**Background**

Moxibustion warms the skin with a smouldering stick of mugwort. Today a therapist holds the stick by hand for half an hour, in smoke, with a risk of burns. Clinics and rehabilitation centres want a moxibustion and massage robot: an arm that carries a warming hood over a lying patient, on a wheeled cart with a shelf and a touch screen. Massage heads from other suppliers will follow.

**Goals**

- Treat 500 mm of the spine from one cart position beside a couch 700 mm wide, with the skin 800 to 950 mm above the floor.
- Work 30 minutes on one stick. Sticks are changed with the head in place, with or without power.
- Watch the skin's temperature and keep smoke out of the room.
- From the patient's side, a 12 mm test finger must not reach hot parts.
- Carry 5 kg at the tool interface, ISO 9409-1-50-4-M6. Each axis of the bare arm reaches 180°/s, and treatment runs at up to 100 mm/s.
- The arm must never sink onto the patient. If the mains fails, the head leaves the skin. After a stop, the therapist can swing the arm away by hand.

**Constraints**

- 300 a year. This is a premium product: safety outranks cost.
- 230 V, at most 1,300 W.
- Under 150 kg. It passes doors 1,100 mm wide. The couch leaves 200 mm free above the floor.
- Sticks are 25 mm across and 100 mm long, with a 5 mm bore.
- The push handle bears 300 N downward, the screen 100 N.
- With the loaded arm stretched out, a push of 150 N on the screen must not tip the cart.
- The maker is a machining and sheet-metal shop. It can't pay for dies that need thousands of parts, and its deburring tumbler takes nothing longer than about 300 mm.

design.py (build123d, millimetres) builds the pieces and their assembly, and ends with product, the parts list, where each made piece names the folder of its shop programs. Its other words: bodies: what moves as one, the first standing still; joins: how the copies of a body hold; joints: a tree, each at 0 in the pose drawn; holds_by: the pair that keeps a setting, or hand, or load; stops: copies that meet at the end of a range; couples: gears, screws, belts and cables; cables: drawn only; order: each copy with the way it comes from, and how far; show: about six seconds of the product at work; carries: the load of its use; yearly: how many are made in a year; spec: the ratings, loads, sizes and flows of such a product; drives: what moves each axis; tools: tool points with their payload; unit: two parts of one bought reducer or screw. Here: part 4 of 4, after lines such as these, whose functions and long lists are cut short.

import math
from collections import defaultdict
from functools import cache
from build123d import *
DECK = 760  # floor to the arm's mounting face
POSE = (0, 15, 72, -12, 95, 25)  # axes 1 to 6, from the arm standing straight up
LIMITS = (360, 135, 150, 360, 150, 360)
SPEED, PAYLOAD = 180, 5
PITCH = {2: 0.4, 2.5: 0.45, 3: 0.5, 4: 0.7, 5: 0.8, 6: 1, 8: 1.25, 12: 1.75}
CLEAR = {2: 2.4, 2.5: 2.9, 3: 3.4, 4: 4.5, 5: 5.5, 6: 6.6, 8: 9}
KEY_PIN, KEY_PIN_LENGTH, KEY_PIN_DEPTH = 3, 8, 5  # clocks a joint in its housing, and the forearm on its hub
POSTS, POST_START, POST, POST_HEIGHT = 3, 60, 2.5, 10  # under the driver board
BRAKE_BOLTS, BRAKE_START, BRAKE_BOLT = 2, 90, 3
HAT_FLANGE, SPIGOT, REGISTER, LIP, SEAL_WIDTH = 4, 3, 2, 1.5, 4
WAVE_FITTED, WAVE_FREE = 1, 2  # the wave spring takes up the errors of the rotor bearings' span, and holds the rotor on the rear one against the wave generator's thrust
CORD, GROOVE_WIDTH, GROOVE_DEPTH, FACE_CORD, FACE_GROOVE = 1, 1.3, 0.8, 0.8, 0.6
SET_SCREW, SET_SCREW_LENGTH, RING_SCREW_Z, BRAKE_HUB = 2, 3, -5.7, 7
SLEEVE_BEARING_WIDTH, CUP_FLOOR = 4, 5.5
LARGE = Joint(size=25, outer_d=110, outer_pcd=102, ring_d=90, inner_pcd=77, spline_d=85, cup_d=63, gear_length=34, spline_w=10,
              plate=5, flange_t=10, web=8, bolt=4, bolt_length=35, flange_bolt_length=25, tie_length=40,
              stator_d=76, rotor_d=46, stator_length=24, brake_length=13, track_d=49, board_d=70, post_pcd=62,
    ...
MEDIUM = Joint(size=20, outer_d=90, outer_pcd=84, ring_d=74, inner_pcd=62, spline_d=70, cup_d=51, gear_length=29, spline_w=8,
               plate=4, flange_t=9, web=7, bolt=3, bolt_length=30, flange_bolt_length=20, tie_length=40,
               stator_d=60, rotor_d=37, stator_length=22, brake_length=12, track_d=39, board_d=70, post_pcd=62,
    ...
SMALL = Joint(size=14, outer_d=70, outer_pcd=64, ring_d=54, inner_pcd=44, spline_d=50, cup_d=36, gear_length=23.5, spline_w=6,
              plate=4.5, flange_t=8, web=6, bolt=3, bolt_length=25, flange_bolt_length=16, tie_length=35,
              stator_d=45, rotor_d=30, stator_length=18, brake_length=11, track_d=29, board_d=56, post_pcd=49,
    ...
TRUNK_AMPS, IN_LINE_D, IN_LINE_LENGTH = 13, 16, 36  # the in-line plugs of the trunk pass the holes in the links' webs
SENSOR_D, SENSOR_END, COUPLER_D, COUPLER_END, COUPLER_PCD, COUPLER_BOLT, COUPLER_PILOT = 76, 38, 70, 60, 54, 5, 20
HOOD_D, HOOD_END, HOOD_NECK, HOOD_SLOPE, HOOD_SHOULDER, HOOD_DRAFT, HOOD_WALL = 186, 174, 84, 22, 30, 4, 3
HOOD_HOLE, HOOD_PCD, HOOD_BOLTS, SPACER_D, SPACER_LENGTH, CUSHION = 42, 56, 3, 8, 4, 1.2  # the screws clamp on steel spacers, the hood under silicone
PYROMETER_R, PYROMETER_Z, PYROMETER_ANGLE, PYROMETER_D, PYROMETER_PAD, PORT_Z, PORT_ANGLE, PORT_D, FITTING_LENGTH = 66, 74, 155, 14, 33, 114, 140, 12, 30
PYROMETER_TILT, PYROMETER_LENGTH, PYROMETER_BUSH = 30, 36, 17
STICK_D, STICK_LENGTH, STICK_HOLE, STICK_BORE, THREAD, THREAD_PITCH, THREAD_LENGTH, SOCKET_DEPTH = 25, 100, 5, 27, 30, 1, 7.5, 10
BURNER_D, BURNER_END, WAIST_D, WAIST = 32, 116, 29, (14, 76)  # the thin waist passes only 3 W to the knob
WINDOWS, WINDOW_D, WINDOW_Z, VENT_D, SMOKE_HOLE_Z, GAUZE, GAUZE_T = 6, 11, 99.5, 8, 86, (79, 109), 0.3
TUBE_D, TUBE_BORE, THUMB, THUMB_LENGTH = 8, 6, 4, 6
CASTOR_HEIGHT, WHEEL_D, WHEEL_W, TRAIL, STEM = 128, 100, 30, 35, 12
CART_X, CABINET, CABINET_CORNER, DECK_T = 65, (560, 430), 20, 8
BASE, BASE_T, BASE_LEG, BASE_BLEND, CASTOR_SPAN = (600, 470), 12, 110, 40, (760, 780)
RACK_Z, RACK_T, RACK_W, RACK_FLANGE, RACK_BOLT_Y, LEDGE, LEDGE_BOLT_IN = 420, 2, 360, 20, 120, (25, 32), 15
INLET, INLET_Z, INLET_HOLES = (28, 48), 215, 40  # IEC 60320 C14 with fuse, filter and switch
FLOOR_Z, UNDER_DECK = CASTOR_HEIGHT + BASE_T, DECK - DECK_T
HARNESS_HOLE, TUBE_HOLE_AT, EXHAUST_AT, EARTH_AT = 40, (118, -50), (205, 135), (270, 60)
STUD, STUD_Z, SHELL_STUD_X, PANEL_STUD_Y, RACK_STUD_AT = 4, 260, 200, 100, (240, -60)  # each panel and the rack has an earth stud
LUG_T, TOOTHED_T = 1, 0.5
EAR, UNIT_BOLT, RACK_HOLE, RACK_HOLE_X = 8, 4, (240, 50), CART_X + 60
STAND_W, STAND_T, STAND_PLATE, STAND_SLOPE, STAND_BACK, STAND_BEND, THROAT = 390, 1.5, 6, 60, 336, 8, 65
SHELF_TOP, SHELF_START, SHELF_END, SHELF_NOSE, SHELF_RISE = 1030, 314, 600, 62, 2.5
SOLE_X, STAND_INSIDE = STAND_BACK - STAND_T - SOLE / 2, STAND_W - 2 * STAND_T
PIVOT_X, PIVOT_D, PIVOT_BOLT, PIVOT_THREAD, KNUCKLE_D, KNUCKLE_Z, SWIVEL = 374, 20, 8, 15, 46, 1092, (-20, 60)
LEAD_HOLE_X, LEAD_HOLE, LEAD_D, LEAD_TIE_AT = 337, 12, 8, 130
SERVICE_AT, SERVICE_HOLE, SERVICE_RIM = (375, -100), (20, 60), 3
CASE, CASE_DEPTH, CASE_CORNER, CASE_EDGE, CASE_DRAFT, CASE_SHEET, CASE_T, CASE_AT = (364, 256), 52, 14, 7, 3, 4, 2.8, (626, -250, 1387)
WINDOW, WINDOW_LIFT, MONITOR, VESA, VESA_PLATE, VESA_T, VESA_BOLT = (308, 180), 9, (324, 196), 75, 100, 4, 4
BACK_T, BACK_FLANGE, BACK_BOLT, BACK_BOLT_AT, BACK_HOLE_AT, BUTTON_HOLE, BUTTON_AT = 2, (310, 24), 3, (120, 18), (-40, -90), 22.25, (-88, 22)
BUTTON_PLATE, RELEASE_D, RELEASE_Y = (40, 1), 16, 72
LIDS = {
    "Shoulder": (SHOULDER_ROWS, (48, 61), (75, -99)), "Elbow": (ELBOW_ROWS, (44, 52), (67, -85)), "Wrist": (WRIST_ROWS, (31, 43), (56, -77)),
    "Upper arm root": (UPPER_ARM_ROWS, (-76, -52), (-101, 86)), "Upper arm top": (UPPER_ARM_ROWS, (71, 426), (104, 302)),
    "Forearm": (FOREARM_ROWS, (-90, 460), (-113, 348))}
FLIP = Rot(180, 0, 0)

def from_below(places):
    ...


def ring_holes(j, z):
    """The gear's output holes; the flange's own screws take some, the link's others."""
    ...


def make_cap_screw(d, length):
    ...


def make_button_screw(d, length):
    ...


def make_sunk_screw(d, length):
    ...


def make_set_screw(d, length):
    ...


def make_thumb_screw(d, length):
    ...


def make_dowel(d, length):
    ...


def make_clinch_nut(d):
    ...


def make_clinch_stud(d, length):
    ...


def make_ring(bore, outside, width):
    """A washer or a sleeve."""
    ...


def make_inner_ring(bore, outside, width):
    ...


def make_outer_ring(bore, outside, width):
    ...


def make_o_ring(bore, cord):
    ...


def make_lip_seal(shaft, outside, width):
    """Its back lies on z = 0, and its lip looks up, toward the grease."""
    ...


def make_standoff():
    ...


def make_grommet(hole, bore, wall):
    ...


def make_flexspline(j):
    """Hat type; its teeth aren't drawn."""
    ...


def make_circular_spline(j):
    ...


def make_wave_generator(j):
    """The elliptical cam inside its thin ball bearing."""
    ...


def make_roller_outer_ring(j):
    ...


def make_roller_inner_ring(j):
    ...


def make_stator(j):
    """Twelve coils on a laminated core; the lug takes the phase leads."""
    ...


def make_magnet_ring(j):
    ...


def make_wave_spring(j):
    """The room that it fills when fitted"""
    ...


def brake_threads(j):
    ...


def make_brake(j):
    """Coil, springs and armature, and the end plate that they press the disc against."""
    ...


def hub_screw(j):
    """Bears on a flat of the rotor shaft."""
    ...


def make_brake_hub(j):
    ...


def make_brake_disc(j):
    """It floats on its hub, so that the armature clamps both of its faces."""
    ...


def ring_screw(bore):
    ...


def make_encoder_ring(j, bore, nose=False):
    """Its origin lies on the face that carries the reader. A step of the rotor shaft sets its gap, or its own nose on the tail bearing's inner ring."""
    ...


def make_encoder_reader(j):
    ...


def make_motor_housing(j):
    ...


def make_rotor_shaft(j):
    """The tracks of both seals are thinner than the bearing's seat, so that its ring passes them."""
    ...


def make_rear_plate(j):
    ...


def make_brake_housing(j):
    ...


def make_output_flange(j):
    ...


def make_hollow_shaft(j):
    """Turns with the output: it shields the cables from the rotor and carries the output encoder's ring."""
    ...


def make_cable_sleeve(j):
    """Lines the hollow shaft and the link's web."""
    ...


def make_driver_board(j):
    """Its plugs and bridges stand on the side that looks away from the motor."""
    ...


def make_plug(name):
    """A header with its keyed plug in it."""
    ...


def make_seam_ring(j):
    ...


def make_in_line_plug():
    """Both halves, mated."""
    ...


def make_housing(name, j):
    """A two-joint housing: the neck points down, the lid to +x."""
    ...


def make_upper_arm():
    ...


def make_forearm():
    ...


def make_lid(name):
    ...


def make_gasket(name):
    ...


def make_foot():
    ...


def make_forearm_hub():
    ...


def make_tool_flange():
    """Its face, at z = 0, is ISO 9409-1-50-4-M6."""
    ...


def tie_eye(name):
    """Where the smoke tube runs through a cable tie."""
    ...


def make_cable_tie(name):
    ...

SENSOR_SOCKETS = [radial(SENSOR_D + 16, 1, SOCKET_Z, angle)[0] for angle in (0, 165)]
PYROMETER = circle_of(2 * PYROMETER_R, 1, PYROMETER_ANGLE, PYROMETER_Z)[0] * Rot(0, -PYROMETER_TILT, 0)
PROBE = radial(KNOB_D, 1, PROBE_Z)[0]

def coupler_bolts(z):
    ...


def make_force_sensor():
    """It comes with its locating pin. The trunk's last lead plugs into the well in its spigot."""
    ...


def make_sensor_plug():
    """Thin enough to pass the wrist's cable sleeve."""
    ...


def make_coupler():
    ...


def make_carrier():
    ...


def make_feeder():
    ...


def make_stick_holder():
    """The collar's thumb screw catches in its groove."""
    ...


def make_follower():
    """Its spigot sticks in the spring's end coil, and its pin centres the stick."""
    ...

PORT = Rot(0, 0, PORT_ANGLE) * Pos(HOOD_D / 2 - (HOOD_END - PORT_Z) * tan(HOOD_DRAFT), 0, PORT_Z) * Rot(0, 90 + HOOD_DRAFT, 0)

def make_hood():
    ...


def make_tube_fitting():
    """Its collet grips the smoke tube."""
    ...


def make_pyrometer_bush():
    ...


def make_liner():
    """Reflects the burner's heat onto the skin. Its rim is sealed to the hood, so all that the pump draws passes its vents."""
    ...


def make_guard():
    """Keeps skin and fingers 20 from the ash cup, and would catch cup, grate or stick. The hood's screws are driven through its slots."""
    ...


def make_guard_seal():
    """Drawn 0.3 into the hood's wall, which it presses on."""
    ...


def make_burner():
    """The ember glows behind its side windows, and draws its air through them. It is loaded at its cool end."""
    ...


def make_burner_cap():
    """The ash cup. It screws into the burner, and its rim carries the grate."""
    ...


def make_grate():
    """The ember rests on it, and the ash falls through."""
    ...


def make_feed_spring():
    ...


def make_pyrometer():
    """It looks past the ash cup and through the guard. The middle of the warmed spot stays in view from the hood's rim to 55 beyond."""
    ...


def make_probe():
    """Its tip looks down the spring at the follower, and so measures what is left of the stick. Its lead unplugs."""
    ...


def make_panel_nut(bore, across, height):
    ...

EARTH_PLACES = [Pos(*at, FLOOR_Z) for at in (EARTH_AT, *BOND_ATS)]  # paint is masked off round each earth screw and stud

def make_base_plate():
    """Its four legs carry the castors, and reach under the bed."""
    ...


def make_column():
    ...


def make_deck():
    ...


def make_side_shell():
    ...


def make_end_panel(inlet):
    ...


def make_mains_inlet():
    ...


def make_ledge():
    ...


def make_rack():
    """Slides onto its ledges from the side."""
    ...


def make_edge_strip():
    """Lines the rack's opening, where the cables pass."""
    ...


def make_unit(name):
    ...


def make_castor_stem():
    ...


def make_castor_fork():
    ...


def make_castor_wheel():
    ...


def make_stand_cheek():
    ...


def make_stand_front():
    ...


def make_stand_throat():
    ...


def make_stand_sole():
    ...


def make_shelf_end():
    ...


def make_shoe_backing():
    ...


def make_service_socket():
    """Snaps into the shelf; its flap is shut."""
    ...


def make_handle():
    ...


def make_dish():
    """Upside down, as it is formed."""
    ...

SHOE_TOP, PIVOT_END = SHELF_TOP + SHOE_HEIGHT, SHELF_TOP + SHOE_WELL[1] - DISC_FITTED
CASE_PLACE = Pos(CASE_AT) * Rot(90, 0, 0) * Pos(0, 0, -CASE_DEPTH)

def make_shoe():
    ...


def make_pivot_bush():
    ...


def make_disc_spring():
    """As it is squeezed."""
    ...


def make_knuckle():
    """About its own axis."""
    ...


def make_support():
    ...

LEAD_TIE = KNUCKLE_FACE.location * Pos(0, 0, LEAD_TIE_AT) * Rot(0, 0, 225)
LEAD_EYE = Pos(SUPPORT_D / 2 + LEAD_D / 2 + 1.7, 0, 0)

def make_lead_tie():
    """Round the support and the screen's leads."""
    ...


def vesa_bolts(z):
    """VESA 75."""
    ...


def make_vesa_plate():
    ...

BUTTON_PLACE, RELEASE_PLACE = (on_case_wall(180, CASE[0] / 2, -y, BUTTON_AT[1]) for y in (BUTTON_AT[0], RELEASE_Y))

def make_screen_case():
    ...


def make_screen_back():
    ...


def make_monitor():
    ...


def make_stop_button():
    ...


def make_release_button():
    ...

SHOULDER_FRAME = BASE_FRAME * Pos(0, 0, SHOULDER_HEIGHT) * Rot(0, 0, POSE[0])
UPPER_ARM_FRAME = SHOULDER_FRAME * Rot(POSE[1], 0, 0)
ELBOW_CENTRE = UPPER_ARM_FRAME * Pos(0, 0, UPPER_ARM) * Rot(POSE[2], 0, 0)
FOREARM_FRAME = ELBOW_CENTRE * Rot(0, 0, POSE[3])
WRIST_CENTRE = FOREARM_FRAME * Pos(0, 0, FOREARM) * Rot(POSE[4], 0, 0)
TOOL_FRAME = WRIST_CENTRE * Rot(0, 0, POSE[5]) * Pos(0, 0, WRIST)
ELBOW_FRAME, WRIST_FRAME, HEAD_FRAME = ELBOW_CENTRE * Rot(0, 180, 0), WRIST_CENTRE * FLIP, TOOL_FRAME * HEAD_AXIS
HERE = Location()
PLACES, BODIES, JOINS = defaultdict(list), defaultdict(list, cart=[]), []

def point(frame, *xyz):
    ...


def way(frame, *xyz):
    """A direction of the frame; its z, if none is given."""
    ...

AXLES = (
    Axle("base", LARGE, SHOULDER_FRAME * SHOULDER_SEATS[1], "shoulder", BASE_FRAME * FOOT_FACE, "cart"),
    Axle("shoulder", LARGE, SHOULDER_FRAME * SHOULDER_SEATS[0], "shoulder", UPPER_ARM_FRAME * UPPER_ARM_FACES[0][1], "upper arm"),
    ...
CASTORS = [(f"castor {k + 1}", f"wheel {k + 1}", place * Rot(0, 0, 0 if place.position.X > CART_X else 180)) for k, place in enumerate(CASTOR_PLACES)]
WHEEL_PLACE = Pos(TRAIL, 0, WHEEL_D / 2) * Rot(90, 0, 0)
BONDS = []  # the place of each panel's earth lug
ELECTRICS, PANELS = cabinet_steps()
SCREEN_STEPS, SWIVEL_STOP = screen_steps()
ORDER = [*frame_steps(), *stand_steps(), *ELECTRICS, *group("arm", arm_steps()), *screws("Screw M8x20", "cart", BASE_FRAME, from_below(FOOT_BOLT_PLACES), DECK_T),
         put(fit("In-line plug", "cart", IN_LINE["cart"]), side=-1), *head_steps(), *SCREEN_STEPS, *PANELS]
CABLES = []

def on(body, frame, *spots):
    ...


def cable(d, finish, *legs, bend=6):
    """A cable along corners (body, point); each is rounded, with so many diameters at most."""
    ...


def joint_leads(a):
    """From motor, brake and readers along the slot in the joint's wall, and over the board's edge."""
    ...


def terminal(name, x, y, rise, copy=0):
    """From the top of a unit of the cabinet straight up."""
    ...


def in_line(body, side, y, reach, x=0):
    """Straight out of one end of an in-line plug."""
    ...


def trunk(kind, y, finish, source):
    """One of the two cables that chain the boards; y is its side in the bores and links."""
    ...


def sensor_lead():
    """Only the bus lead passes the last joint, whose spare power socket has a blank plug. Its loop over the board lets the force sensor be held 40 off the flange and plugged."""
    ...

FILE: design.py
def cabinet_wiring():
    def inlet(y, z, reach):
        return on("cart", Pos(CART_X + CABINET[0] / 2 - 55, y, INLET_Z + z), (0, 0, 0), (-reach, 0, 0))

    def rack_hole(x, above):
        return on("cart", Pos(x, 0, RACK_Z), (0, 0, -70), (0, 0, above))

    cable(6, "black rubber", inlet(-8, 10, 40), terminal("Arm supply", 138, 0, 60)[::-1])
    cable(3, "#9fb52a plastic", inlet(0, -14, 20), on("cart", EARTH_PLACES[0], (0, -6, 50), (0, -6, 1)))
    for lug, place in zip(BONDS, EARTH_PLACES[1:]):
        cable(3, "#9fb52a plastic", on("cart", lug, (0, 6, 1), (0, 6, 45)), on("cart", place, (0, -6, 65), (0, -6, 1)))
    cable(5, "red plastic", terminal("Arm supply", -138, 45, 130), terminal("Backup supply", -58, -15, 50)[::-1])
    cable(5, "red plastic", terminal("Backup supply", 56, -15, 45), rack_hole(130, 110), terminal("Breaker", 34, 0, 45)[::-1])
    cable(5, "red plastic", terminal("Breaker", -34, 0, 50), terminal("Contactor", -30, 12, 45)[::-1])
    cable(5, "red plastic", terminal("Contactor", 26, 12, 45), terminal("Contactor", -30, 12, 45, 1)[::-1])
    cable(5, "red plastic", terminal("Contactor", 26, -12, 45, 1), terminal("Soft start", 28, 0, 70)[::-1])
    cable(5, "red plastic", terminal("Brake chopper", 52, 0, 90), rack_hole(160, 150), terminal("Soft start", -30, 7, 100)[::-1])
    cable(4, "red plastic", terminal("Backup supply", 56, 15, 35), rack_hole(190, 90), terminal("Fuse block", -30, -8, 45)[::-1])
    cable(4, "red plastic", terminal("Fuse block", -30, 8, 90), terminal("Control supply", 70, 20, 105)[::-1])
    cable(3, "red plastic", terminal("Fuse block", 26, 8, 90), terminal("Safety relay", 36, 0, 35)[::-1])
    cable(3, "red plastic", terminal("Safety relay", -40, 12, 90), in_line("cart", -1, 2, 45, 4)[::-1])
    cable(4, "blue plastic", terminal("Control supply", 70, 40, 70), terminal("Computer", 85, -40, 45)[::-1])
    cable(4, "blue plastic", terminal("Control supply", 70, 0, 125), terminal("Safety relay", -40, 0, 55)[::-1])
    cable(3, "blue plastic", terminal("Safety relay", -40, -12, 35), terminal("Computer", 85, 0, 80)[::-1])
    for copy in (0, 1):
        cable(3, "blue plastic", terminal("Safety relay", 30 + 8 * copy, -12, 100), terminal("Contactor", 26, 0, 125, copy)[::-1])
    cable(4, "blue plastic", terminal("Smoke pump", 35, -15, 70), rack_hole(70, 100), terminal("Computer", 85, -15, 45)[::-1])
    cable(3, "blue plastic", terminal("Backup supply", 56, 0, 60), rack_hole(50, 80), terminal("Computer", 85, -55, 25)[::-1])
    cable(TUBE_D, "#a9cdea rubber", terminal("Smoke filter", 0, 26, 50), terminal("Smoke pump", 35, 18, 145)[::-1])
    cable(TUBE_D, "#a9cdea rubber", terminal("Smoke pump", 52, 0, 50), on("cart", Pos(*EXHAUST_AT, FLOOR_Z), (0, 0, 125), (0, 0, -BASE_T - 15)))


def screen_leads():
    """Up inside the stand, along the support and into the screen's back: the monitor's lead, which hangs in a loop, and that of the two buttons."""
    def up_the_stand(y):
        return on("cart", Pos(0, y, 0), (SOLE_X, 0, UNDER_DECK - 50), (SOLE_X, 0, DECK + 50))

    hole, button, release = CASE_PLACE * Pos(*BACK_HOLE_AT), CASE_PLACE * BUTTON_PLACE, CASE_PLACE * RELEASE_PLACE
    for d, y, source, loop, end in (
            (5, 1.5, terminal("Computer", 85, 40, 110), on("screen", hole, (-10, -36, -70), (50, -62, -40), (30, -5, -50)), on("screen", hole, (0, 1.5, CASE_DEPTH - CASE_T - 10.5))),
            (3, -2.5, terminal("Safety relay", 36, 12, 70), [], on("screen", hole, (0, -2.5, BUTTON_AT[1])) + on("screen", button, (0, 0, -31)))):
        cable(d, "black rubber", source, up_the_stand(y), on("cart", Pos(0, y, 0), (LEAD_HOLE_X, 0, SHELF_TOP - 50), (LEAD_HOLE_X, 0, SHELF_TOP + 26)),
              on("screen", Pos(0, y, 0), (346, -34, 1076), (402, -32, 1089)), on("screen", LEAD_TIE * LEAD_EYE, (0, y, -25), (0, y, 0), (0, y, 25)), on("screen", Pos(0, -y, -y), (545, -40, 1215)),
              loop, on("screen", hole, (0, y, -45), (0, y, 4)), end, bend=12)
    for x in (-3, 3):  # each pair of the release button's contacts, by way of the stop button's terminal block
        cable(2, "black rubber", on("screen", button, (x, 5, -31), (x, 5, -50)), on("screen", release, (x, 0, -50), (x, 0, -28)))
    cable(3, "black rubber", terminal("Computer", 85, 55, 130), up_the_stand(-8), on("cart", Pos(*SERVICE_AT, SHELF_TOP), (-70, 20, -80), (0, 0, -50), (0, 0, -24)))


def head_leads():
    def eye(body, frame, name, reach):
        return on(body, frame * tie_eye(name).location, (0, 0, reach), (0, 0, 0), (0, 0, -reach))

    side = HEAD_FRAME * Rot(0, 0, PYROMETER_ANGLE - 180)
    cable(TUBE_D, "#a9cdea rubber", on("tool", HEAD_FRAME * PORT, (0, 0, FITTING_LENGTH - 16), (0, 0, FITTING_LENGTH + 20)), on("tool", side, (-134, 66, 56), (-110, 160, 0)),
          on("wrist", WRIST_CENTRE, (-124, -70, 72)), eye("forearm", FOREARM_FRAME, "Forearm tie", 12),
          on("elbow", ELBOW_CENTRE, (-75, 40, 150), (20, 85, 70)), on("upper arm", UPPER_ARM_FRAME, (114, 45, 425), (132, 25, 355), (118, 0, 290), (104, -48, 252), (52, -34, 196)),
          eye("upper arm", UPPER_ARM_FRAME, "Upper arm tie", 18), on("upper arm", UPPER_ARM_FRAME, (-15, -25, 125), (5, -80, 60)),
          on("cart", Pos(*TUBE_HOLE_AT), (-20, -70, DECK + 150), (0, 0, DECK + 70), (0, 0, UNDER_DECK - 80)), on("cart", Pos(105, 0, RACK_Z), (0, 0, 70), (0, 0, -55)),
          terminal("Smoke filter", 0, -26, 55)[::-1], bend=15)
    cable(4, "black rubber", on("tool", HEAD_FRAME * PROBE, (0, 0, 8), (0, 0, 24)), on("tool", side, (78, -8, -42), (114, -20, -30)), on("tool", TOOL_FRAME * SENSOR_SOCKETS[0], (0, 0, 30), (0, 0, 0)), bend=12)
    cable(3, "grey plastic", on("tool", HEAD_FRAME * PYROMETER, (0, 0, -9), (0, 0, -40)), on("tool", TOOL_FRAME * SENSOR_SOCKETS[1], (0, 0, 20), (0, 0, 0)))


for axle in AXLES:
    joint_leads(axle)
trunk("power", -2.2, "orange rubber", terminal("Soft start", -30, -7, 140))
trunk("bus", 2.8, "green rubber", terminal("Computer", 85, 15, 90))
sensor_lead()
cabinet_wiring()
screen_leads()
head_leads()


def copies(piece, shape):
    return [place * shape for place in PLACES[piece]]


if __name__ == "__main__":
    assembly = Compound(children=[
        *copies("Pivot bush", make_pivot_bush()),  # Pivot bush
        *copies("Disc spring", make_disc_spring()),  # Disc spring
        *copies("Deck grommet", make_grommet(PORT_D, TUBE_D, DECK_T)),  # Deck grommet
        *copies("Floor grommet", make_grommet(PORT_D, TUBE_D, BASE_T)),  # Floor grommet
        *copies("Harness grommet", make_grommet(HARNESS_HOLE, HARNESS_HOLE - 8, DECK_T)),  # Harness grommet
        *copies("Dish", make_dish()),  # Dish
        *copies("Service socket", make_service_socket()),  # Service socket
        *copies("Shelf grommet", make_grommet(LEAD_HOLE, LEAD_D, STAND_T)),  # Shelf grommet
        *copies("Foot", make_foot()),  # Foot
        *copies("Upper arm", make_upper_arm()),  # Upper arm
        *copies("Forearm hub", make_forearm_hub()),  # Forearm hub

        *copies("Forearm", make_forearm()),  # Forearm
        *copies("Tool flange", make_tool_flange()),  # Tool flange
        *copies("Shoulder housing", make_housing("Shoulder", LARGE)),  # Shoulder housing
        *copies("Elbow housing", make_housing("Elbow", MEDIUM)),  # Elbow housing
        *copies("Wrist housing", make_housing("Wrist", SMALL)),  # Wrist housing
        *copies("Shoulder gasket", make_gasket("Shoulder")),  # Shoulder gasket
        *copies("Shoulder lid", make_lid("Shoulder")),  # Shoulder lid
        *copies("Upper arm root gasket", make_gasket("Upper arm root")),  # Upper arm root gasket
        *copies("Upper arm root lid", make_lid("Upper arm root")),  # Upper arm root lid
        *copies("Upper arm top gasket", make_gasket("Upper arm top")),  # Upper arm top gasket
        *copies("Upper arm top lid", make_lid("Upper arm top")),  # Upper arm top lid
        *copies("Elbow gasket", make_gasket("Elbow")),  # Elbow gasket
        *copies("Elbow lid", make_lid("Elbow")),  # Elbow lid
        *copies("Forearm gasket", make_gasket("Forearm")),  # Forearm gasket
        *copies("Forearm lid", make_lid("Forearm")),  # Forearm lid
        *copies("Wrist gasket", make_gasket("Wrist")),  # Wrist gasket
        *copies("Wrist lid", make_lid("Wrist")),  # Wrist lid
        *copies("Upper arm tie", make_cable_tie("Upper arm tie")),  # Upper arm tie
        *copies("Forearm tie", make_cable_tie("Forearm tie")),  # Forearm tie
        *copies("Burner", make_burner()),  # Burner
        *copies("Burner cap", make_burner_cap()),  # Burner cap
        *copies("Ash screen", make_ring(BURNER_D, BURNER_D + 2 * GAUZE_T, GAUZE[1] - GAUZE[0])),  # Ash screen
        *copies("Hood", make_hood()),  # Hood
        *copies("Tube fitting", make_tube_fitting()),  # Tube fitting
        *copies("Fitting nut", make_panel_nut(PORT_D, 15, 4)),  # Fitting nut
        *copies("Hood spacer", make_ring(4.3, SPACER_D, SPACER_LENGTH)),  # Hood spacer
        *copies("Hood cushion", make_ring(SPACER_D, 13, CUSHION)),  # Hood cushion
        *copies("Force sensor", make_force_sensor()),  # Force sensor
        *copies("Sensor plug", make_sensor_plug()),  # Sensor plug
        *copies("Coupler", make_coupler()),  # Coupler
        *copies("Carrier", make_carrier()),  # Carrier
        *copies("Feeder", make_feeder()),  # Feeder
        *copies("Stick holder", make_stick_holder()),  # Stick holder
        *copies("Stick probe", make_probe()),  # Stick probe
        *copies("Feed spring", make_feed_spring()),  # Feed spring
        *copies("Follower", make_follower()),  # Follower
        *copies("Thermometer", make_pyrometer()),  # Thermometer
        *copies("Thermometer bush", make_pyrometer_bush()),  # Thermometer bush
        *copies("Liner", make_liner()),  # Liner
        *copies("Guard", make_guard()),  # Guard
        *copies("Guard seal", make_guard_seal()),  # Guard seal
        *copies("Moxa stick", make_ring(STICK_HOLE, STICK_D, STICK_LENGTH)),  # Moxa stick
        *copies("Grate", make_grate()),  # Grate
        *copies("Side shell", make_side_shell()),  # Side shell
        *copies("Earth lug", make_ring(CLEAR[UNIT_BOLT], 14, LUG_T)),  # Earth lug
        *copies("Toothed washer", make_ring(4.3, 8, TOOTHED_T)),  # Toothed washer
        *copies("Inlet panel", make_end_panel(True)),  # Inlet panel
        *copies("Service door", make_end_panel(False)),  # Service door
        *copies("Ledge", make_ledge()),  # Ledge
        *copies("Rack", make_rack()),  # Rack
        *copies("Edge strip", make_edge_strip()),  # Edge strip
        *copies("Arm supply", make_unit("Arm supply")),  # Arm supply
        *copies("Brake chopper", make_unit("Brake chopper")),  # Brake chopper
        *copies("Smoke pump", make_unit("Smoke pump")),  # Smoke pump
        *copies("Smoke filter", make_unit("Smoke filter")),  # Smoke filter
        *copies("Computer", make_unit("Computer")),  # Computer
        *copies("Control supply", make_unit("Control supply")),  # Control supply
        *copies("Safety relay", make_unit("Safety relay")),  # Safety relay
        *copies("Contactor", make_unit("Contactor")),  # Contactor
        *copies("Breaker", make_unit("Breaker")),  # Breaker
        *copies("Backup supply", make_unit("Backup supply")),  # Backup supply
        *copies("Soft start", make_unit("Soft start")),  # Soft start
        *copies("Fuse block", make_unit("Fuse block")),  # Fuse block
        *copies("Mains inlet", make_mains_inlet()),  # Mains inlet
        *copies("Shoe", make_shoe()),  # Shoe
        *copies("Knuckle", make_knuckle()),  # Knuckle
        *copies("Support", make_support()),  # Support
        *copies("VESA plate", make_vesa_plate()),  # VESA plate
        *copies("Screen back", make_screen_back()),  # Screen back
        *copies("Screen grommet", make_grommet(LEAD_HOLE, LEAD_D, BACK_T)),  # Screen grommet
        *copies("Pivot washer", make_ring(9, 28, 3)),  # Pivot washer
        *copies("Screen case", make_screen_case()),  # Screen case
        *copies("Monitor", make_monitor()),  # Monitor
        *copies("Stop button", make_stop_button()),  # Stop button
        *copies("Stop button nut", make_panel_nut(22, 26, 5)),  # Stop button nut
        *copies("Stop button plate", make_ring(BUTTON_HOLE, *BUTTON_PLATE)),  # Stop button plate
        *copies("Release button", make_release_button()),  # Release button
        *copies("Release button nut", make_panel_nut(RELEASE_D, 19, 3)),  # Release button nut
        *copies("Lead tie", make_lead_tie()),  # Lead tie
        *copies("Base plate", make_base_plate()),  # Base plate
        *copies("Column", make_column()),  # Column
        *copies("Deck", make_deck()),  # Deck
        *copies("Castor stem", make_castor_stem()),  # Castor stem
        *copies("Castor fork", make_castor_fork()),  # Castor fork
        *copies("Castor wheel", make_castor_wheel()),  # Castor wheel
        *copies("Stand cheek", make_stand_cheek()),  # Stand cheek
        *copies("Stand front", make_stand_front()),  # Stand front
        *copies("Stand throat", make_stand_throat()),  # Stand throat
        *copies("Stand sole", make_stand_sole()),  # Stand sole
        *copies("Shelf end", make_shelf_end()),  # Shelf end
        *copies("Shoe backing", make_shoe_backing()),  # Shoe backing
        *copies("Handle", make_handle()),  # Handle
        *copies("Motor housing 25", make_motor_housing(LARGE)),  # Motor housing 25
        *copies("Rear plate 25", make_rear_plate(LARGE)),  # Rear plate 25
        *copies("Brake housing 25", make_brake_housing(LARGE)),  # Brake housing 25
        *copies("Stator 25", make_stator(LARGE)),  # Stator 25
        *copies("Shaft seal 25", make_lip_seal(LARGE.shaft_d, LARGE.seal_d, SEAL_WIDTH)),  # Shaft seal 25
        *copies("Wave spring 25", make_wave_spring(LARGE)),  # Wave spring 25
        *copies("Brake 25", make_brake(LARGE)),  # Brake 25
        *copies("Flexspline 25", make_flexspline(LARGE)),  # Flexspline 25
        *copies("Roller bearing outer ring 25", make_roller_outer_ring(LARGE)),  # Roller bearing outer ring 25
        *copies("Rotor shaft 25", make_rotor_shaft(LARGE)),  # Rotor shaft 25
        *copies("Magnet ring 25", make_magnet_ring(LARGE)),  # Magnet ring 25
        *copies("Wave generator 25", make_wave_generator(LARGE)),  # Wave generator 25
        *copies("Brake hub 25", make_brake_hub(LARGE)),  # Brake hub 25
        *copies("Brake disc 25", make_brake_disc(LARGE)),  # Brake disc 25
        *copies("Roller bearing inner ring 25", make_roller_inner_ring(LARGE)),  # Roller bearing inner ring 25
        *copies("Circular spline 25", make_circular_spline(LARGE)),  # Circular spline 25
        *copies("Output flange 25", make_output_flange(LARGE)),  # Output flange 25
        *copies("Hollow shaft 25", make_hollow_shaft(LARGE)),  # Hollow shaft 25
        *copies("Cable sleeve 25", make_cable_sleeve(LARGE)),  # Cable sleeve 25
        *copies("Encoder reader 25", make_encoder_reader(LARGE)),  # Encoder reader 25
        *copies("Motor encoder ring 25", make_encoder_ring(LARGE, LARGE.end_d)),  # Motor encoder ring 25
        *copies("Output encoder ring 25", make_encoder_ring(LARGE, LARGE.sleeve_d, True)),  # Output encoder ring 25
        *copies("Grease seal 25", make_lip_seal(*LARGE.nose_seal)),  # Grease seal 25
        *copies("O-ring 25", make_o_ring(LARGE.spigot_d - 2 * CORD, CORD)),  # O-ring 25
        *copies("Face O-ring 25", make_o_ring(LARGE.face_ring_d, FACE_CORD)),  # Face O-ring 25
        *copies("Seam ring 25", make_seam_ring(LARGE)),  # Seam ring 25
        *copies("Motor housing 20", make_motor_housing(MEDIUM)),  # Motor housing 20
        *copies("Rear plate 20", make_rear_plate(MEDIUM)),  # Rear plate 20
        *copies("Brake housing 20", make_brake_housing(MEDIUM)),  # Brake housing 20
        *copies("Stator 20", make_stator(MEDIUM)),  # Stator 20
        *copies("Shaft seal 20", make_lip_seal(MEDIUM.shaft_d, MEDIUM.seal_d, SEAL_WIDTH)),  # Shaft seal 20
        *copies("Wave spring 20", make_wave_spring(MEDIUM)),  # Wave spring 20
        *copies("Brake 20", make_brake(MEDIUM)),  # Brake 20
        *copies("Flexspline 20", make_flexspline(MEDIUM)),  # Flexspline 20
        *copies("Roller bearing outer ring 20", make_roller_outer_ring(MEDIUM)),  # Roller bearing outer ring 20
        *copies("Rotor shaft 20", make_rotor_shaft(MEDIUM)),  # Rotor shaft 20
        *copies("Magnet ring 20", make_magnet_ring(MEDIUM)),  # Magnet ring 20
        *copies("Wave generator 20", make_wave_generator(MEDIUM)),  # Wave generator 20
        *copies("Brake hub 20", make_brake_hub(MEDIUM)),  # Brake hub 20
        *copies("Brake disc 20", make_brake_disc(MEDIUM)),  # Brake disc 20
        *copies("Roller bearing inner ring 20", make_roller_inner_ring(MEDIUM)),  # Roller bearing inner ring 20
        *copies("Circular spline 20", make_circular_spline(MEDIUM)),  # Circular spline 20
        *copies("Output flange 20", make_output_flange(MEDIUM)),  # Output flange 20
        *copies("Hollow shaft 20", make_hollow_shaft(MEDIUM)),  # Hollow shaft 20
        *copies("Cable sleeve 20", make_cable_sleeve(MEDIUM)),  # Cable sleeve 20
        *copies("Encoder reader 20", make_encoder_reader(MEDIUM)),  # Encoder reader 20
        *copies("Motor encoder ring 20", make_encoder_ring(MEDIUM, MEDIUM.end_d)),  # Motor encoder ring 20
        *copies("Output encoder ring 20", make_encoder_ring(MEDIUM, MEDIUM.sleeve_d, True)),  # Output encoder ring 20
        *copies("Grease seal 20", make_lip_seal(*MEDIUM.nose_seal)),  # Grease seal 20
        *copies("O-ring 20", make_o_ring(MEDIUM.spigot_d - 2 * CORD, CORD)),  # O-ring 20
        *copies("Face O-ring 20", make_o_ring(MEDIUM.face_ring_d, FACE_CORD)),  # Face O-ring 20
        *copies("Seam ring 20", make_seam_ring(MEDIUM)),  # Seam ring 20
        *copies("Motor housing 14", make_motor_housing(SMALL)),  # Motor housing 14
        *copies("Rear plate 14", make_rear_plate(SMALL)),  # Rear plate 14
        *copies("Brake housing 14", make_brake_housing(SMALL)),  # Brake housing 14
        *copies("Stator 14", make_stator(SMALL)),  # Stator 14
        *copies("Shaft seal 14", make_lip_seal(SMALL.shaft_d, SMALL.seal_d, SEAL_WIDTH)),  # Shaft seal 14
        *copies("Wave spring 14", make_wave_spring(SMALL)),  # Wave spring 14
        *copies("Brake 14", make_brake(SMALL)),  # Brake 14
        *copies("Flexspline 14", make_flexspline(SMALL)),  # Flexspline 14
        *copies("Roller bearing outer ring 14", make_roller_outer_ring(SMALL)),  # Roller bearing outer ring 14
        *copies("Rotor shaft 14", make_rotor_shaft(SMALL)),  # Rotor shaft 14
        *copies("Magnet ring 14", make_magnet_ring(SMALL)),  # Magnet ring 14
        *copies("Wave generator 14", make_wave_generator(SMALL)),  # Wave generator 14
        *copies("Brake hub 14", make_brake_hub(SMALL)),  # Brake hub 14
        *copies("Brake disc 14", make_brake_disc(SMALL)),  # Brake disc 14
        *copies("Roller bearing inner ring 14", make_roller_inner_ring(SMALL)),  # Roller bearing inner ring 14
        *copies("Circular spline 14", make_circular_spline(SMALL)),  # Circular spline 14
        *copies("Output flange 14", make_output_flange(SMALL)),  # Output flange 14
        *copies("Hollow shaft 14", make_hollow_shaft(SMALL)),  # Hollow shaft 14
        *copies("Cable sleeve 14", make_cable_sleeve(SMALL)),  # Cable sleeve 14
        *copies("Encoder reader 14", make_encoder_reader(SMALL)),  # Encoder reader 14
        *copies("Motor encoder ring 14", make_encoder_ring(SMALL, SMALL.end_d)),  # Motor encoder ring 14
        *copies("Output encoder ring 14", make_encoder_ring(SMALL, SMALL.sleeve_d, True)),  # Output encoder ring 14
        *copies("Grease seal 14", make_lip_seal(*SMALL.nose_seal)),  # Grease seal 14
        *copies("O-ring 14", make_o_ring(SMALL.spigot_d - 2 * CORD, CORD)),  # O-ring 14
        *copies("Face O-ring 14", make_o_ring(SMALL.face_ring_d, FACE_CORD)),  # Face O-ring 14
        *copies("Seam ring 14", make_seam_ring(SMALL)),  # Seam ring 14
        *copies("Bearing 6805 outer ring", make_outer_ring(*LARGE.bearing)),  # Bearing 6805 outer ring
        *copies("Bearing 6805 inner ring", make_inner_ring(*LARGE.bearing)),  # Bearing 6805 inner ring
        *copies("Bearing 6703 outer ring", make_outer_ring(*LARGE.sleeve_bearing, SLEEVE_BEARING_WIDTH)),  # Bearing 6703 outer ring
        *copies("Bearing 6703 inner ring", make_inner_ring(*LARGE.sleeve_bearing, SLEEVE_BEARING_WIDTH)),  # Bearing 6703 inner ring
        *copies("Driver board 70", make_driver_board(LARGE)),  # Driver board 70
        *copies("Power plug", make_plug("Power plug")),  # Power plug
        *copies("Bus plug", make_plug("Bus plug")),  # Bus plug
        *copies("Motor plug", make_plug("Motor plug")),  # Motor plug
        *copies("Brake plug", make_plug("Brake plug")),  # Brake plug
        *copies("Encoder plug", make_plug("Encoder plug")),  # Encoder plug
        *copies("In-line plug", make_in_line_plug()),  # In-line plug
        *copies("Standoff", make_standoff()),  # Standoff
        *copies("Bearing 6804 outer ring", make_outer_ring(*MEDIUM.bearing)),  # Bearing 6804 outer ring
        *copies("Bearing 6804 inner ring", make_inner_ring(*MEDIUM.bearing)),  # Bearing 6804 inner ring
        *copies("Bearing 6702 outer ring", make_outer_ring(*MEDIUM.sleeve_bearing, SLEEVE_BEARING_WIDTH)),  # Bearing 6702 outer ring
        *copies("Bearing 6702 inner ring", make_inner_ring(*MEDIUM.sleeve_bearing, SLEEVE_BEARING_WIDTH)),  # Bearing 6702 inner ring
        *copies("Bearing 6803 outer ring", make_outer_ring(*SMALL.bearing)),  # Bearing 6803 outer ring
        *copies("Bearing 6803 inner ring", make_inner_ring(*SMALL.bearing)),  # Bearing 6803 inner ring
        *copies("Bearing 6701 outer ring", make_outer_ring(*SMALL.sleeve_bearing, SLEEVE_BEARING_WIDTH)),  # Bearing 6701 outer ring
        *copies("Bearing 6701 inner ring", make_inner_ring(*SMALL.sleeve_bearing, SLEEVE_BEARING_WIDTH)),  # Bearing 6701 inner ring
        *copies("Driver board 56", make_driver_board(SMALL)),  # Driver board 56
        *copies("Button screw M3x8", make_button_screw(3, 8)),  # Button screw M3x8
        *copies("Button screw M3x10", make_button_screw(3, 10)),  # Button screw M3x10
        *copies("Button screw M4x8", make_button_screw(4, 8)),  # Button screw M4x8
        *copies("Button screw M8x16", make_button_screw(8, 16)),  # Button screw M8x16
        *copies("Clinch nut M3", make_clinch_nut(3)),  # Clinch nut M3
        *copies("Clinch nut M4", make_clinch_nut(4)),  # Clinch nut M4
        *copies("Dowel 3x8", make_dowel(KEY_PIN, KEY_PIN_LENGTH)),  # Dowel 3x8
        *copies("Dowel 3x12", make_dowel(3, 12)),  # Dowel 3x12
        *copies("Dowel 4x12", make_dowel(4, 12)),  # Dowel 4x12
        *copies("Dowel 6x16", make_dowel(6, 16)),  # Dowel 6x16
        *copies("Nut M3", make_panel_nut(3, 5.5, 2.4)),  # Nut M3
        *copies("Nut M4", make_panel_nut(4, 7, 3.2)),  # Nut M4
        *copies("Screw M2x6", make_cap_screw(2, 6)),  # Screw M2x6
        *copies("Screw M2.5x6", make_cap_screw(2.5, 6)),  # Screw M2.5x6
        *copies("Screw M3x10", make_cap_screw(3, 10)),  # Screw M3x10
        *copies("Screw M3x16", make_cap_screw(3, 16)),  # Screw M3x16
        *copies("Screw M3x20", make_cap_screw(3, 20)),  # Screw M3x20
        *copies("Screw M3x25", make_cap_screw(3, 25)),  # Screw M3x25
        *copies("Screw M3x30", make_cap_screw(3, 30)),  # Screw M3x30
        *copies("Screw M3x35", make_cap_screw(3, 35)),  # Screw M3x35
        *copies("Screw M3x40", make_cap_screw(3, 40)),  # Screw M3x40
        *copies("Screw M4x8", make_cap_screw(4, 8)),  # Screw M4x8
        *copies("Screw M4x12", make_cap_screw(4, 12)),  # Screw M4x12
        *copies("Screw M4x25", make_cap_screw(4, 25)),  # Screw M4x25
        *copies("Screw M4x35", make_cap_screw(4, 35)),  # Screw M4x35
        *copies("Screw M5x14", make_cap_screw(5, 14)),  # Screw M5x14
        *copies("Screw M6x16", make_cap_screw(6, 16)),  # Screw M6x16
        *copies("Screw M6x30", make_cap_screw(6, 30)),  # Screw M6x30
        *copies("Screw M8x20", make_cap_screw(8, 20)),  # Screw M8x20
        *copies("Set screw M2x3", make_set_screw(SET_SCREW, SET_SCREW_LENGTH)),  # Set screw M2x3
        *copies("Stud M4x10", make_clinch_stud(STUD, 10)),  # Stud M4x10
        *copies("Sunk screw M4x12", make_sunk_screw(4, 12)),  # Sunk screw M4x12
        *copies("Sunk screw M4x16", make_sunk_screw(4, 16)),  # Sunk screw M4x16
        *copies("Sunk screw M5x40", make_sunk_screw(5, 40)),  # Sunk screw M5x40
        *copies("Thumb screw M4x6", make_thumb_screw(THUMB, THUMB_LENGTH)),  # Thumb screw M4x6
        *copies("Washer M6", make_ring(6.4, 12, 1.6)),  # Washer M6
    ])

WHITE, BLUE, PALE = "#eceaf0 paint", "#1f45b5 plastic", "#e8e8ec plastic"
ALUMINIUM, CASTING, SHEET, STEEL, STAINLESS = "aluminium 6061-T6", "aluminium A356", "steel DC01", "mild steel S235", "stainless steel 304"
GALVANISED = "galvanised steel DX51D"


def made(name, material, finish, **more):
    return {name: {"folder": name.lower().replace(" ", "_"), "material": material, "finish": finish, **more}}


def bought(name, sold_as, finish, material, grams, **more):
    return {name: {"bought": sold_as, "finish": finish, "material": material, "grams": grams, **more}}


def threads(places, d, depth, male=False, pitch=None):
    return [{"male": male, "d": d, "pitch": pitch or PITCH[d], "from": point(place, 0, 0, 0), "to": point(place, 0, 0, -depth)} for place in places]


def joint_pieces(j):
    n, g = j.size, j.grams
    gear = f"strain wave reducer SHG-{n}-{j.ratio - 1}-2SH with crossed roller bearing"
    motor = f"frameless servo motor {j.stator_d} x {j.stator_length}, 48 V {j.watts} W {j.motor_torque} N m, to 3700 rpm"
    brake = f"spring-applied brake {j.brake_d} x {j.brake_length}, 48 V 6 W {j.brake_torque} N m"
    thin = f"thin ball bearing {j.sleeve_bearing_name} {j.sleeve_d} x {j.sleeve_bearing_d} x {SLEEVE_BEARING_WIDTH}"
    spring = f"wave spring washer {j.lip_d} x {j.bearing_d - 0.4:g} x {j.spring_strip}, {j.spring_waves} waves, free height {WAVE_FREE}, {j.preload} N at {WAVE_FITTED}"
    return {
        **made(f"Motor housing {n}", ALUMINIUM, "aluminium"), **made(f"Rear plate {n}", ALUMINIUM, "aluminium"), **made(f"Brake housing {n}", ALUMINIUM, "aluminium"),
        **made(f"Output flange {n}", "aluminium 7075-T6", "aluminium"), **made(f"Hollow shaft {n}", ALUMINIUM, "aluminium"),
        **made(f"Rotor shaft {n}", "alloy steel 42CrMo4", "steel"), **made(f"Seam ring {n}", "foam", "dark grey rubber"),
        **bought(f"Flexspline {n}", gear, "steel", "alloy steel 42CrMo4", g["flexspline"]), **bought(f"Circular spline {n}", gear, "steel", "ductile iron", g["spline"]),
        **bought(f"Wave generator {n}", gear, "steel", "bearing steel 100Cr6", g["wave"]),
        **bought(f"Roller bearing outer ring {n}", gear, "steel", "bearing steel 100Cr6", g["outer"]),
        **bought(f"Roller bearing inner ring {n}", gear, "steel", "bearing steel 100Cr6", g["inner"], threads=threads(ring_holes(j, j.z_spline), j.bolt, 3 * j.bolt)),
        **bought(f"Stator {n}", motor, "copper", "electrical steel M270-35A", g["stator"]), **bought(f"Magnet ring {n}", motor, "blackened steel", "steel", g["magnets"]),
        **bought(f"Brake {n}", brake, "blackened steel", "steel", g["brake"], threads=threads(brake_threads(j), BRAKE_BOLT, 6)),
        **bought(f"Brake disc {n}", brake, "brown plastic", "steel", g["disc"]),
        **bought(f"Brake hub {n}", f"driving hub for the disc of a brake {j.brake_d}, bore {j.end_d} with flats", "steel", "steel", g["hub"], threads=threads(hub_screw(j), SET_SCREW, SET_SCREW_LENGTH)),
        **bought(f"Wave spring {n}", spring, "blackened steel", "spring steel", 0.7),
        **bought(f"Motor encoder ring {n}", f"magnetic encoder ring {j.end_d} x {j.track_d}, 17 bit", "dark grey plastic", "stainless steel 430", j.track_d // 3,
                 threads=threads(ring_screw(j.end_d), SET_SCREW, SET_SCREW_LENGTH)),
        **bought(f"Output encoder ring {n}", f"magnetic encoder ring {j.sleeve_d} x {j.track_d}, 19 bit absolute", "dark grey plastic", "stainless steel 430", j.track_d // 3,
                 threads=threads(ring_screw(j.sleeve_d), SET_SCREW, SET_SCREW_LENGTH)),
        **bought(f"Encoder reader {n}", f"encoder read head for a ring of {j.track_d}, 5 V 0.5 W, SPI", "green plastic", "FR4", 4),
        **bought(f"Cable sleeve {n}", f"polyamide tube {j.cable_bore} x {j.cable_bore - 1}", "white plastic", "PA6", j.cable_bore / 4),
        **bought(f"Shaft seal {n}", f"radial shaft seal {j.shaft_d} x {j.seal_d} x {SEAL_WIDTH} NBR", "black rubber", "rubber NBR", 2),
        **bought(f"Grease seal {n}", f"radial shaft seal {j.nose_d} x {j.nose_seal_d} x {j.nose_seal_w} NBR", "black rubber", "rubber NBR", 1),
        f"O-ring {n}": {"bought": f"ORING {j.spigot_d - 2 * CORD}x{CORD}", "material": "rubber NBR"},
        f"Face O-ring {n}": {"bought": f"ORING {j.face_ring_d}x{FACE_CORD}", "material": "rubber NBR"},
        **{f"Bearing {j.bearing_name} {side} ring": {"bought": f"BEARING {j.bearing_name}"} for side in ("inner", "outer")},
        **bought(f"Bearing {j.sleeve_bearing_name} inner ring", thin, "steel", "bearing steel 100Cr6", 1.5),
        **bought(f"Bearing {j.sleeve_bearing_name} outer ring", thin, "steel", "bearing steel 100Cr6", 2.5),
        **made(f"Driver board {j.board_d}", "FR4", "blue plastic")}


STANDARDS = {"Screw": "ISO4762", "Button screw": "ISO7380", "Sunk screw": "ISO10642", "Dowel": "ISO2338", "Nut": "ISO4032", "Washer": "ISO7089",
             "Set screw": "ISO4026", "Clinch nut": "CLINCH", "Stud": "STUD"}
CASTOR = "twin-race swivel castor 100 with total lock, stem M12, 100 kg"
PIECES = {
    **joint_pieces(LARGE), **joint_pieces(MEDIUM), **joint_pieces(SMALL),
    **{name: {"bought": f"{STANDARDS[kind]} {size}"} for name in PLACES for kind, _, size in [name.rpartition(" ")] if kind in STANDARDS},
    **bought("Standoff", "hexagon standoff M2.5 x 10, male and female", "brass", "brass C360", 1.3,
             threads=threads([HERE], POST, 4, male=True) + threads([Pos(0, 0, POST_HEIGHT)], POST, 6)),
    **bought("Power plug", "keyed plug and header XT30, two poles, 15 A, 30 A peak", "yellow plastic", "PA6 V0", 1.5),
    **bought("Motor plug", "keyed plug and header MR30, three poles, 15 A, 30 A peak", "yellow plastic", "PA6 V0", 1.8),
    **bought("Bus plug", "keyed plug and header GH, seven poles, 1 A", "white plastic", "PA6 V0", 0.6),
    **bought("In-line plug", "keyed hybrid plug and socket with crimp contacts, two of 20 A and seven of 1 A", "black plastic", "PA6 V0", 14),
    **bought("Brake plug", "keyed plug and header PH, two poles, 2 A", "white plastic", "PA6 V0", 0.3),
    **bought("Encoder plug", "keyed plug and header SH, six poles", "white plastic", "PA6 V0", 0.3),
    **made("Shoulder housing", CASTING, WHITE), **made("Elbow housing", CASTING, WHITE), **made("Wrist housing", CASTING, WHITE),
    **made("Upper arm", CASTING, WHITE), **made("Forearm", CASTING, WHITE),
    **made("Foot", ALUMINIUM, WHITE), **made("Forearm hub", ALUMINIUM, "aluminium"), **made("Tool flange", ALUMINIUM, "aluminium"),
    **{key: piece for name in LIDS for key, piece in {**made(name + " lid", "ABS V0", BLUE), **made(name + " gasket", "foam", "light grey rubber")}.items()},  # closed-cell silicone foam
    **bought("Upper arm tie", "cable tie 4.8 x 300", "black plastic", "PA6", 2, flexible=True), **bought("Forearm tie", "cable tie 3.6 x 300", "black plastic", "PA6", 1, flexible=True),
    **bought("Lead tie", "cable tie 3.6 x 140", "black plastic", "PA6", 0.6, flexible=True),
    **bought("Force sensor", "six-axis force sensor 76, 100 N 10 N m, 48 V 2 W, EtherCAT, two sensor inputs, ISO 9409-1-50", "chrome", "aluminium 7075-T6", 350, threads=threads(coupler_bolts(SENSOR_END), COUPLER_BOLT, 12)),
    **bought("Sensor plug", "keyed push-pull plug 8, seven poles, 1 A", "chrome", "brass C360", 3),
    **made("Coupler", ALUMINIUM, "aluminium"), **made("Carrier", ALUMINIUM, WHITE), **made("Feeder", ALUMINIUM, "#9a9a98 paint"), **made("Follower", ALUMINIUM, "aluminium"),
    **made("Stick holder", ALUMINIUM, WHITE, threads=threads([Pos(0, 0, THREAD_LENGTH)], THREAD, THREAD_LENGTH - 2, True, THREAD_PITCH)),
    **made("Burner", STAINLESS, "stainless steel", threads=threads([Pos(0, 0, 2) * FLIP, Pos(0, 0, BURNER_END - 2)], THREAD, THREAD_LENGTH - 1.5, False, THREAD_PITCH)),
    **made("Burner cap", STAINLESS, "stainless steel", threads=threads([Pos(0, 0, BURNER_END - 2)], THREAD, THREAD_LENGTH - 2, True, THREAD_PITCH)),
    **made("Hood", "PC V0", PALE), **made("Liner", STAINLESS, "stainless steel"), **made("Guard", STAINLESS, "stainless steel"),
    **made("Grate", STAINLESS, "stainless steel"), **made("Feed spring", STAINLESS, "stainless steel"),
    **bought("Ash screen", "sleeve of stainless wire gauze 32 x 30, 60 mesh, 40% open", "stainless steel", STAINLESS, 2),
    **bought("Moxa stick", "moxa stick 25 x 100", "#6b6448 paint", "card", 23),  # pressed mugwort in paper, which burns from its lower end
    **bought("Thumb screw M4x6", "knurled thumb screw M4x6, black", "blackened steel", "steel", 7.5, threads=threads([HERE], THUMB, THUMB_LENGTH, male=True)),
    **bought("Thermometer", "infrared array thermometer with range finder M14, 20 degree field, 5 V 0.5 W", "light grey plastic", "aluminium 6061-T6", 25,
             threads=threads([FLIP], PYROMETER_D, PYROMETER_LENGTH, True, 1)),
    **bought("Thermometer bush", "flanged heat-set insert M14x1", "brass", "brass C360", 6, threads=threads([FLIP], PYROMETER_D, HOOD_WALL + 3, pitch=1)),
    **bought("Stick probe", "side-view optical distance probe M4, 20 to 150, 5 V 0.1 W", "stainless steel", STAINLESS, 3, threads=threads([HERE], THUMB, 8, male=True)),
    **bought("Tube fitting", "push-in bulkhead fitting M12x1 for a tube of 8", "light grey plastic", "acetal (POM)", 5, threads=threads([HERE], PORT_D, 10, True, 1)),
    **bought("Fitting nut", "lock nut M12x1", "stainless steel", STAINLESS, 3, threads=threads([FLIP], PORT_D, 4, pitch=1)),
    **bought("Hood spacer", "spacer sleeve 4.3 x 8 x 4", "stainless steel", STAINLESS, 1.1), **bought("Hood cushion", "silicone washer 8 x 13 x 1.2", "light grey rubber", "silicone", 0.1),
    **bought("Guard seal", "silicone edge profile for 1.5 mm sheet", "light grey rubber", "silicone", 7),
    **bought("Deck grommet", "grommet 12 x 8, wall 8", "black rubber", "rubber EPDM", 1.5),
    **bought("Floor grommet", "grommet 12 x 8, wall 12", "black rubber", "rubber EPDM", 2), **bought("Service socket", "snap-in USB socket with flap, 5 V", "light grey plastic", "PC-ABS V0", 18),
    **bought("Shelf grommet", "grommet 12 x 8, wall 1.5", "black rubber", "rubber EPDM", 1), **bought("Screen grommet", "grommet 12 x 8, wall 2", "black rubber", "rubber EPDM", 1),
    **bought("Harness grommet", "grommet 40 x 32, wall 8", "black rubber", "rubber EPDM", 8), **bought("Edge strip", "edge protection strip for 2 mm sheet", "black rubber", "rubber EPDM", 10),
    **made("Base plate", STEEL, "grey paint"), **made("Column", STEEL, "grey paint"), **made("Deck", STEEL, WHITE), **made("Rack", GALVANISED, "zinc steel"), **made("Ledge", GALVANISED, "zinc steel"),
    **made("Side shell", SHEET, WHITE), **made("Service door", SHEET, WHITE), **made("Inlet panel", SHEET, WHITE),
    **bought("Castor stem", CASTOR, "zinc steel", "steel", 120, threads=threads([Pos(0, 0, FLOOR_Z)], STEM, BASE_T, male=True)),
    **bought("Castor fork", CASTOR, "light grey plastic", "steel", 380), **bought("Castor wheel", CASTOR, "grey rubber", "PA6", 220),
    **bought("Mains inlet", "mains inlet IEC C14 250 V 10 A with switch, two fuses T8 A and filter", "black plastic", "PBT-GF30 V0", 110),
    **bought("Earth lug", "ring terminal M4 for the earth wire", "brass", "brass C260", 1),
    **bought("Toothed washer", "toothed lock washer DIN 6797 A 4.3", "zinc steel", "spring steel", 0.2),
    **bought("Arm supply", "medical power supply 230 V to 48 V 21 A 1000 W, with fan", "aluminium", "aluminium 5052-H32", 1950),
    **bought("Control supply", "DC converter 48 V to 24 V 6.3 A 150 W", "aluminium", "aluminium 5052-H32", 580),
    **bought("Backup supply", "DC UPS 48 V 21 A with LiFePO4 battery 120 Wh, protection, thermistor and mains-fail contact", "dark grey paint", "aluminium 5052-H32", 1700),
    **bought("Soft start", "inrush limiter 48 V 16 A", "light grey plastic", "PA6 V0", 120), **bought("Fuse block", "fuse block 48 V DC with fuses of 1, 1 and 4 A", "light grey plastic", "PA6 V0", 90),
    **bought("Brake chopper", "shunt regulator 48 V, on at 53 V, 100 W", "dark grey paint", "aluminium 6063-T6", 450),
    **bought("Computer", "fanless motion computer 24 V 40 W with EtherCAT master", "dark grey paint", "aluminium 6063-T6", 1600),
    **bought("Safety relay", "two-channel safety relay 24 V 2 W with feedback loop, enabling input and four outputs", "yellow plastic", "PC V0", 280),
    **bought("Breaker", f"DC circuit breaker, two poles, 60 V {TRUNK_AMPS} A", "light grey plastic", "PA6 V0", 220),
    **bought("Contactor", "safety contactor 48 V DC 32 A with mirror contact, coil 24 V 5 W", "grey plastic", "PA6 V0", 420),
    **bought("Smoke pump", "diaphragm pump 24 V 20 W, 25 l/min", "dark grey plastic", "PA6-GF30", 700),
    **bought("Smoke filter", "filter canister with tar trap, particle and carbon stage", "light grey plastic", "PP", 600),
    **made("Stand cheek", SHEET, WHITE), **made("Stand front", SHEET, WHITE), **made("Stand throat", SHEET, WHITE),
    **made("Stand sole", STEEL, WHITE), **made("Shelf end", STEEL, WHITE), **made("Shoe backing", STEEL, WHITE), **made("Handle", "ABS", PALE), **made("Dish", "ABS", PALE),
    **made("Shoe", ALUMINIUM, WHITE), **made("Knuckle", STEEL, WHITE), **made("Support", STEEL, WHITE), **made("VESA plate", STEEL, WHITE),
    **bought("Pivot bush", "sintered flanged bush 20 x 24 x 20, flange 28 x 2", "bronze", "phosphor bronze", 21),
    **bought("Disc spring", "disc spring DIN 2093 A 40 x 20.4 x 2.25, free height 3.15", "blackened steel", "spring steel", 16),
    **bought("Pivot washer", "large washer DIN 440 M8", "zinc steel", "steel", 13),
    **made("Screen case", "ABS V0", PALE), **made("Screen back", "aluminium 5052-H32", WHITE),

    **bought("Monitor", "open-frame touch monitor 12.5 inch 24 V 15 W, VESA 75", "#10131c plastic", "glass", 1300, threads=threads(from_below(vesa_bolts(BACK_T)), VESA_BOLT, 9)),
    **bought("Stop button", "emergency stop button 22, two break contacts 24 V 6 A", "red plastic", "PA6", 45, threads=threads([HERE], 22, 12, True, 1)),
    **bought("Stop button plate", "yellow backing plate 40 for an emergency stop", "yellow plastic", "PA6", 1),
    **bought("Release button", "push button 16, two make contacts 24 V 1 A", "stainless steel", STAINLESS, 14, threads=threads([HERE], RELEASE_D, 12, True, 1)),
    **bought("Release button nut", "panel nut M16x1", "stainless steel", STAINLESS, 3, threads=threads([FLIP], RELEASE_D, 3, pitch=1)),
    **bought("Stop button nut", "panel nut M22x1", "black plastic", "PA6", 2, threads=threads([FLIP], 22, 5, pitch=1))}

CHAIN = ("cart", "shoulder", "upper arm", "elbow", "forearm", "wrist", "tool")
CENTRES = (SHOULDER_FRAME, SHOULDER_FRAME, ELBOW_CENTRE, ELBOW_CENTRE, WRIST_CENTRE, WRIST_CENTRE)
AXES = [way(frame, *axis) for frame, axis in zip(CENTRES, ((0, 0, 1), (1, 0, 0), (1, 0, 0), (0, 0, 1), (1, 0, 0), (0, 0, 1)))]
SESSION = (  # axes 1 to 6, screen, seconds
    ((-8, 3, -19, 12, 15, -10), 45, 0.7),  # the screen is turned to the therapist, the hood lifts
    ((-38, 22, -35, 22, 17, -50), 45, 0.9), ((-12, -1, -2, 12, 1, -25), 45, 0.8), ((22, 4, -4, 1, 2, 0), 45, 0.9),  # down the spine
    ((7, 20, -30, 13, 17, 0), 45, 0.5), ((-2, -2, 1, 20, 0, -12), 45, 0.5), ((11, -20, 23, 10, -15, 0), 45, 0.5), ((22, 4, -4, 1, 2, 0), 45, 0.5),  # round a point
    ((9, 1, -15, 12, 11, 0), 45, 0.4), ((9, -1, 1, 12, -2, 0), 45, 0.4),  # a peck
    ((0, 0, 0, 0, 0, 0), 0, 0.7))

product = {
    "name": "Moxibustion and massage robot",
    "yearly": 300,
    "pieces": PIECES,
    "bodies": dict(BODIES),
    "joins": JOINS,
    # These are the arm's own ranges and speeds. With the head on, the controller keeps each axis within 50 degrees of this pose: the smoke tube slides in its ties,
    # and its loops of 505, 700 and 460 span 490, 490 and 420 at most. It also holds the tool to 250 mm/s, so that a stop takes 0.5 J and cannot tip the cart
    # It keeps axis 6 between -25 and 25 degrees, with the hood on the far side of the wrist from the forearm: the cartridge then draws out clear of the wrist
    "joints": [
        *({"name": a.name, "type": "hinge", "on": CHAIN[k], "moves": CHAIN[k + 1], "at": point(a.seat, 0, 0, a.j.z_heads - 5), "axis": AXES[k],
           "range": [-LIMITS[k] - POSE[k], LIMITS[k] - POSE[k]]} for k, a in enumerate(AXLES)),
        *({"name": a.rotor, "type": "hinge", "on": a.fixed, "moves": a.rotor, "at": point(a.seat, 0, 0, 0), "axis": AXES[k]} for k, a in enumerate(AXLES)),
        {"name": "screen swivel", "type": "hinge", "on": "cart", "moves": "screen", "at": [PIVOT_X, 0, SHOE_TOP], "axis": [0, 0, 1], "range": list(SWIVEL),
         "holds_by": ["Knuckle-1", "Pivot bush-1"]},  # the disc spring draws the knuckle onto the bush's flange
        # A pedal on each castor locks its fork and wheel; it is drawn as part of the fork
        *({"name": fork, "type": "hinge", "on": "cart", "moves": fork, "at": point(place, 0, 0, CASTOR_HEIGHT - 12), "axis": [0, 0, 1]} for fork, _, place in CASTORS),
        *({"name": wheel, "type": "hinge", "on": fork, "moves": wheel, "at": point(place * WHEEL_PLACE, 0, 0, 0), "axis": way(place * WHEEL_PLACE)} for fork, wheel, place in CASTORS)],
    "stops": [{"joint": "screen swivel", "at": end, "between": SWIVEL_STOP} for end in SWIVEL],
    "couples": [{"follows": a.rotor, "drive": a.name, "ratio": a.j.ratio if a.fixed == CHAIN[k] else -a.j.ratio, "unit": True,
                 "between": a.wave + (a.spline if a.fixed == CHAIN[k] else a.flexspline)} for k, a in enumerate(AXLES)],
    "drives": [{"joint": a.name, "by": a.stator + a.magnets, "rated": a.j.rated, "peak": a.j.peak, "speed": SPEED, "brake": True} for a in AXLES],
    "tools": [{"on": "Tool flange-1", "at": point(TOOL_FRAME, 0, 0, 0), "payload_kg": PAYLOAD}],
    "cables": CABLES,
    "carries": [{"on": ["Dish-1"], "newtons": 50}],
    "order": ORDER,
    "show": [{"move": {**{a.name: angle for a, angle in zip(AXLES, angles)}, "screen swivel": swivel}, "seconds": seconds} for angles, swivel, seconds in SESSION],
    "spec": {"grams": 128000,
             # The stick smoulders with some 30 W and has no flame. Only the burner's lower end gets so hot: its waist passes 3 W to the holder
             "hot": {"Burner-1": 200, "Burner cap-1": 250, "Grate-1": 450},
             "loads": [{"on": "Handle-1", "newtons": 300, "way": [0, 0, -1]}, {"on": "Screen case-1", "newtons": 100, "way": [0, 0, -1]}],
             "flows": [{"of": "air", "bar": 0.1, "in": point(HEAD_FRAME, 0, 0, HOOD_END - 10), "out": point(HEAD_FRAME * PORT, 0, 0, -1), "bore": TUBE_BORE}],
             "volts": 230, "watts": 1300, "mates": [["Tool flange-1", "PCD 50"], ["VESA plate-1", "VESA 75"]]},
}
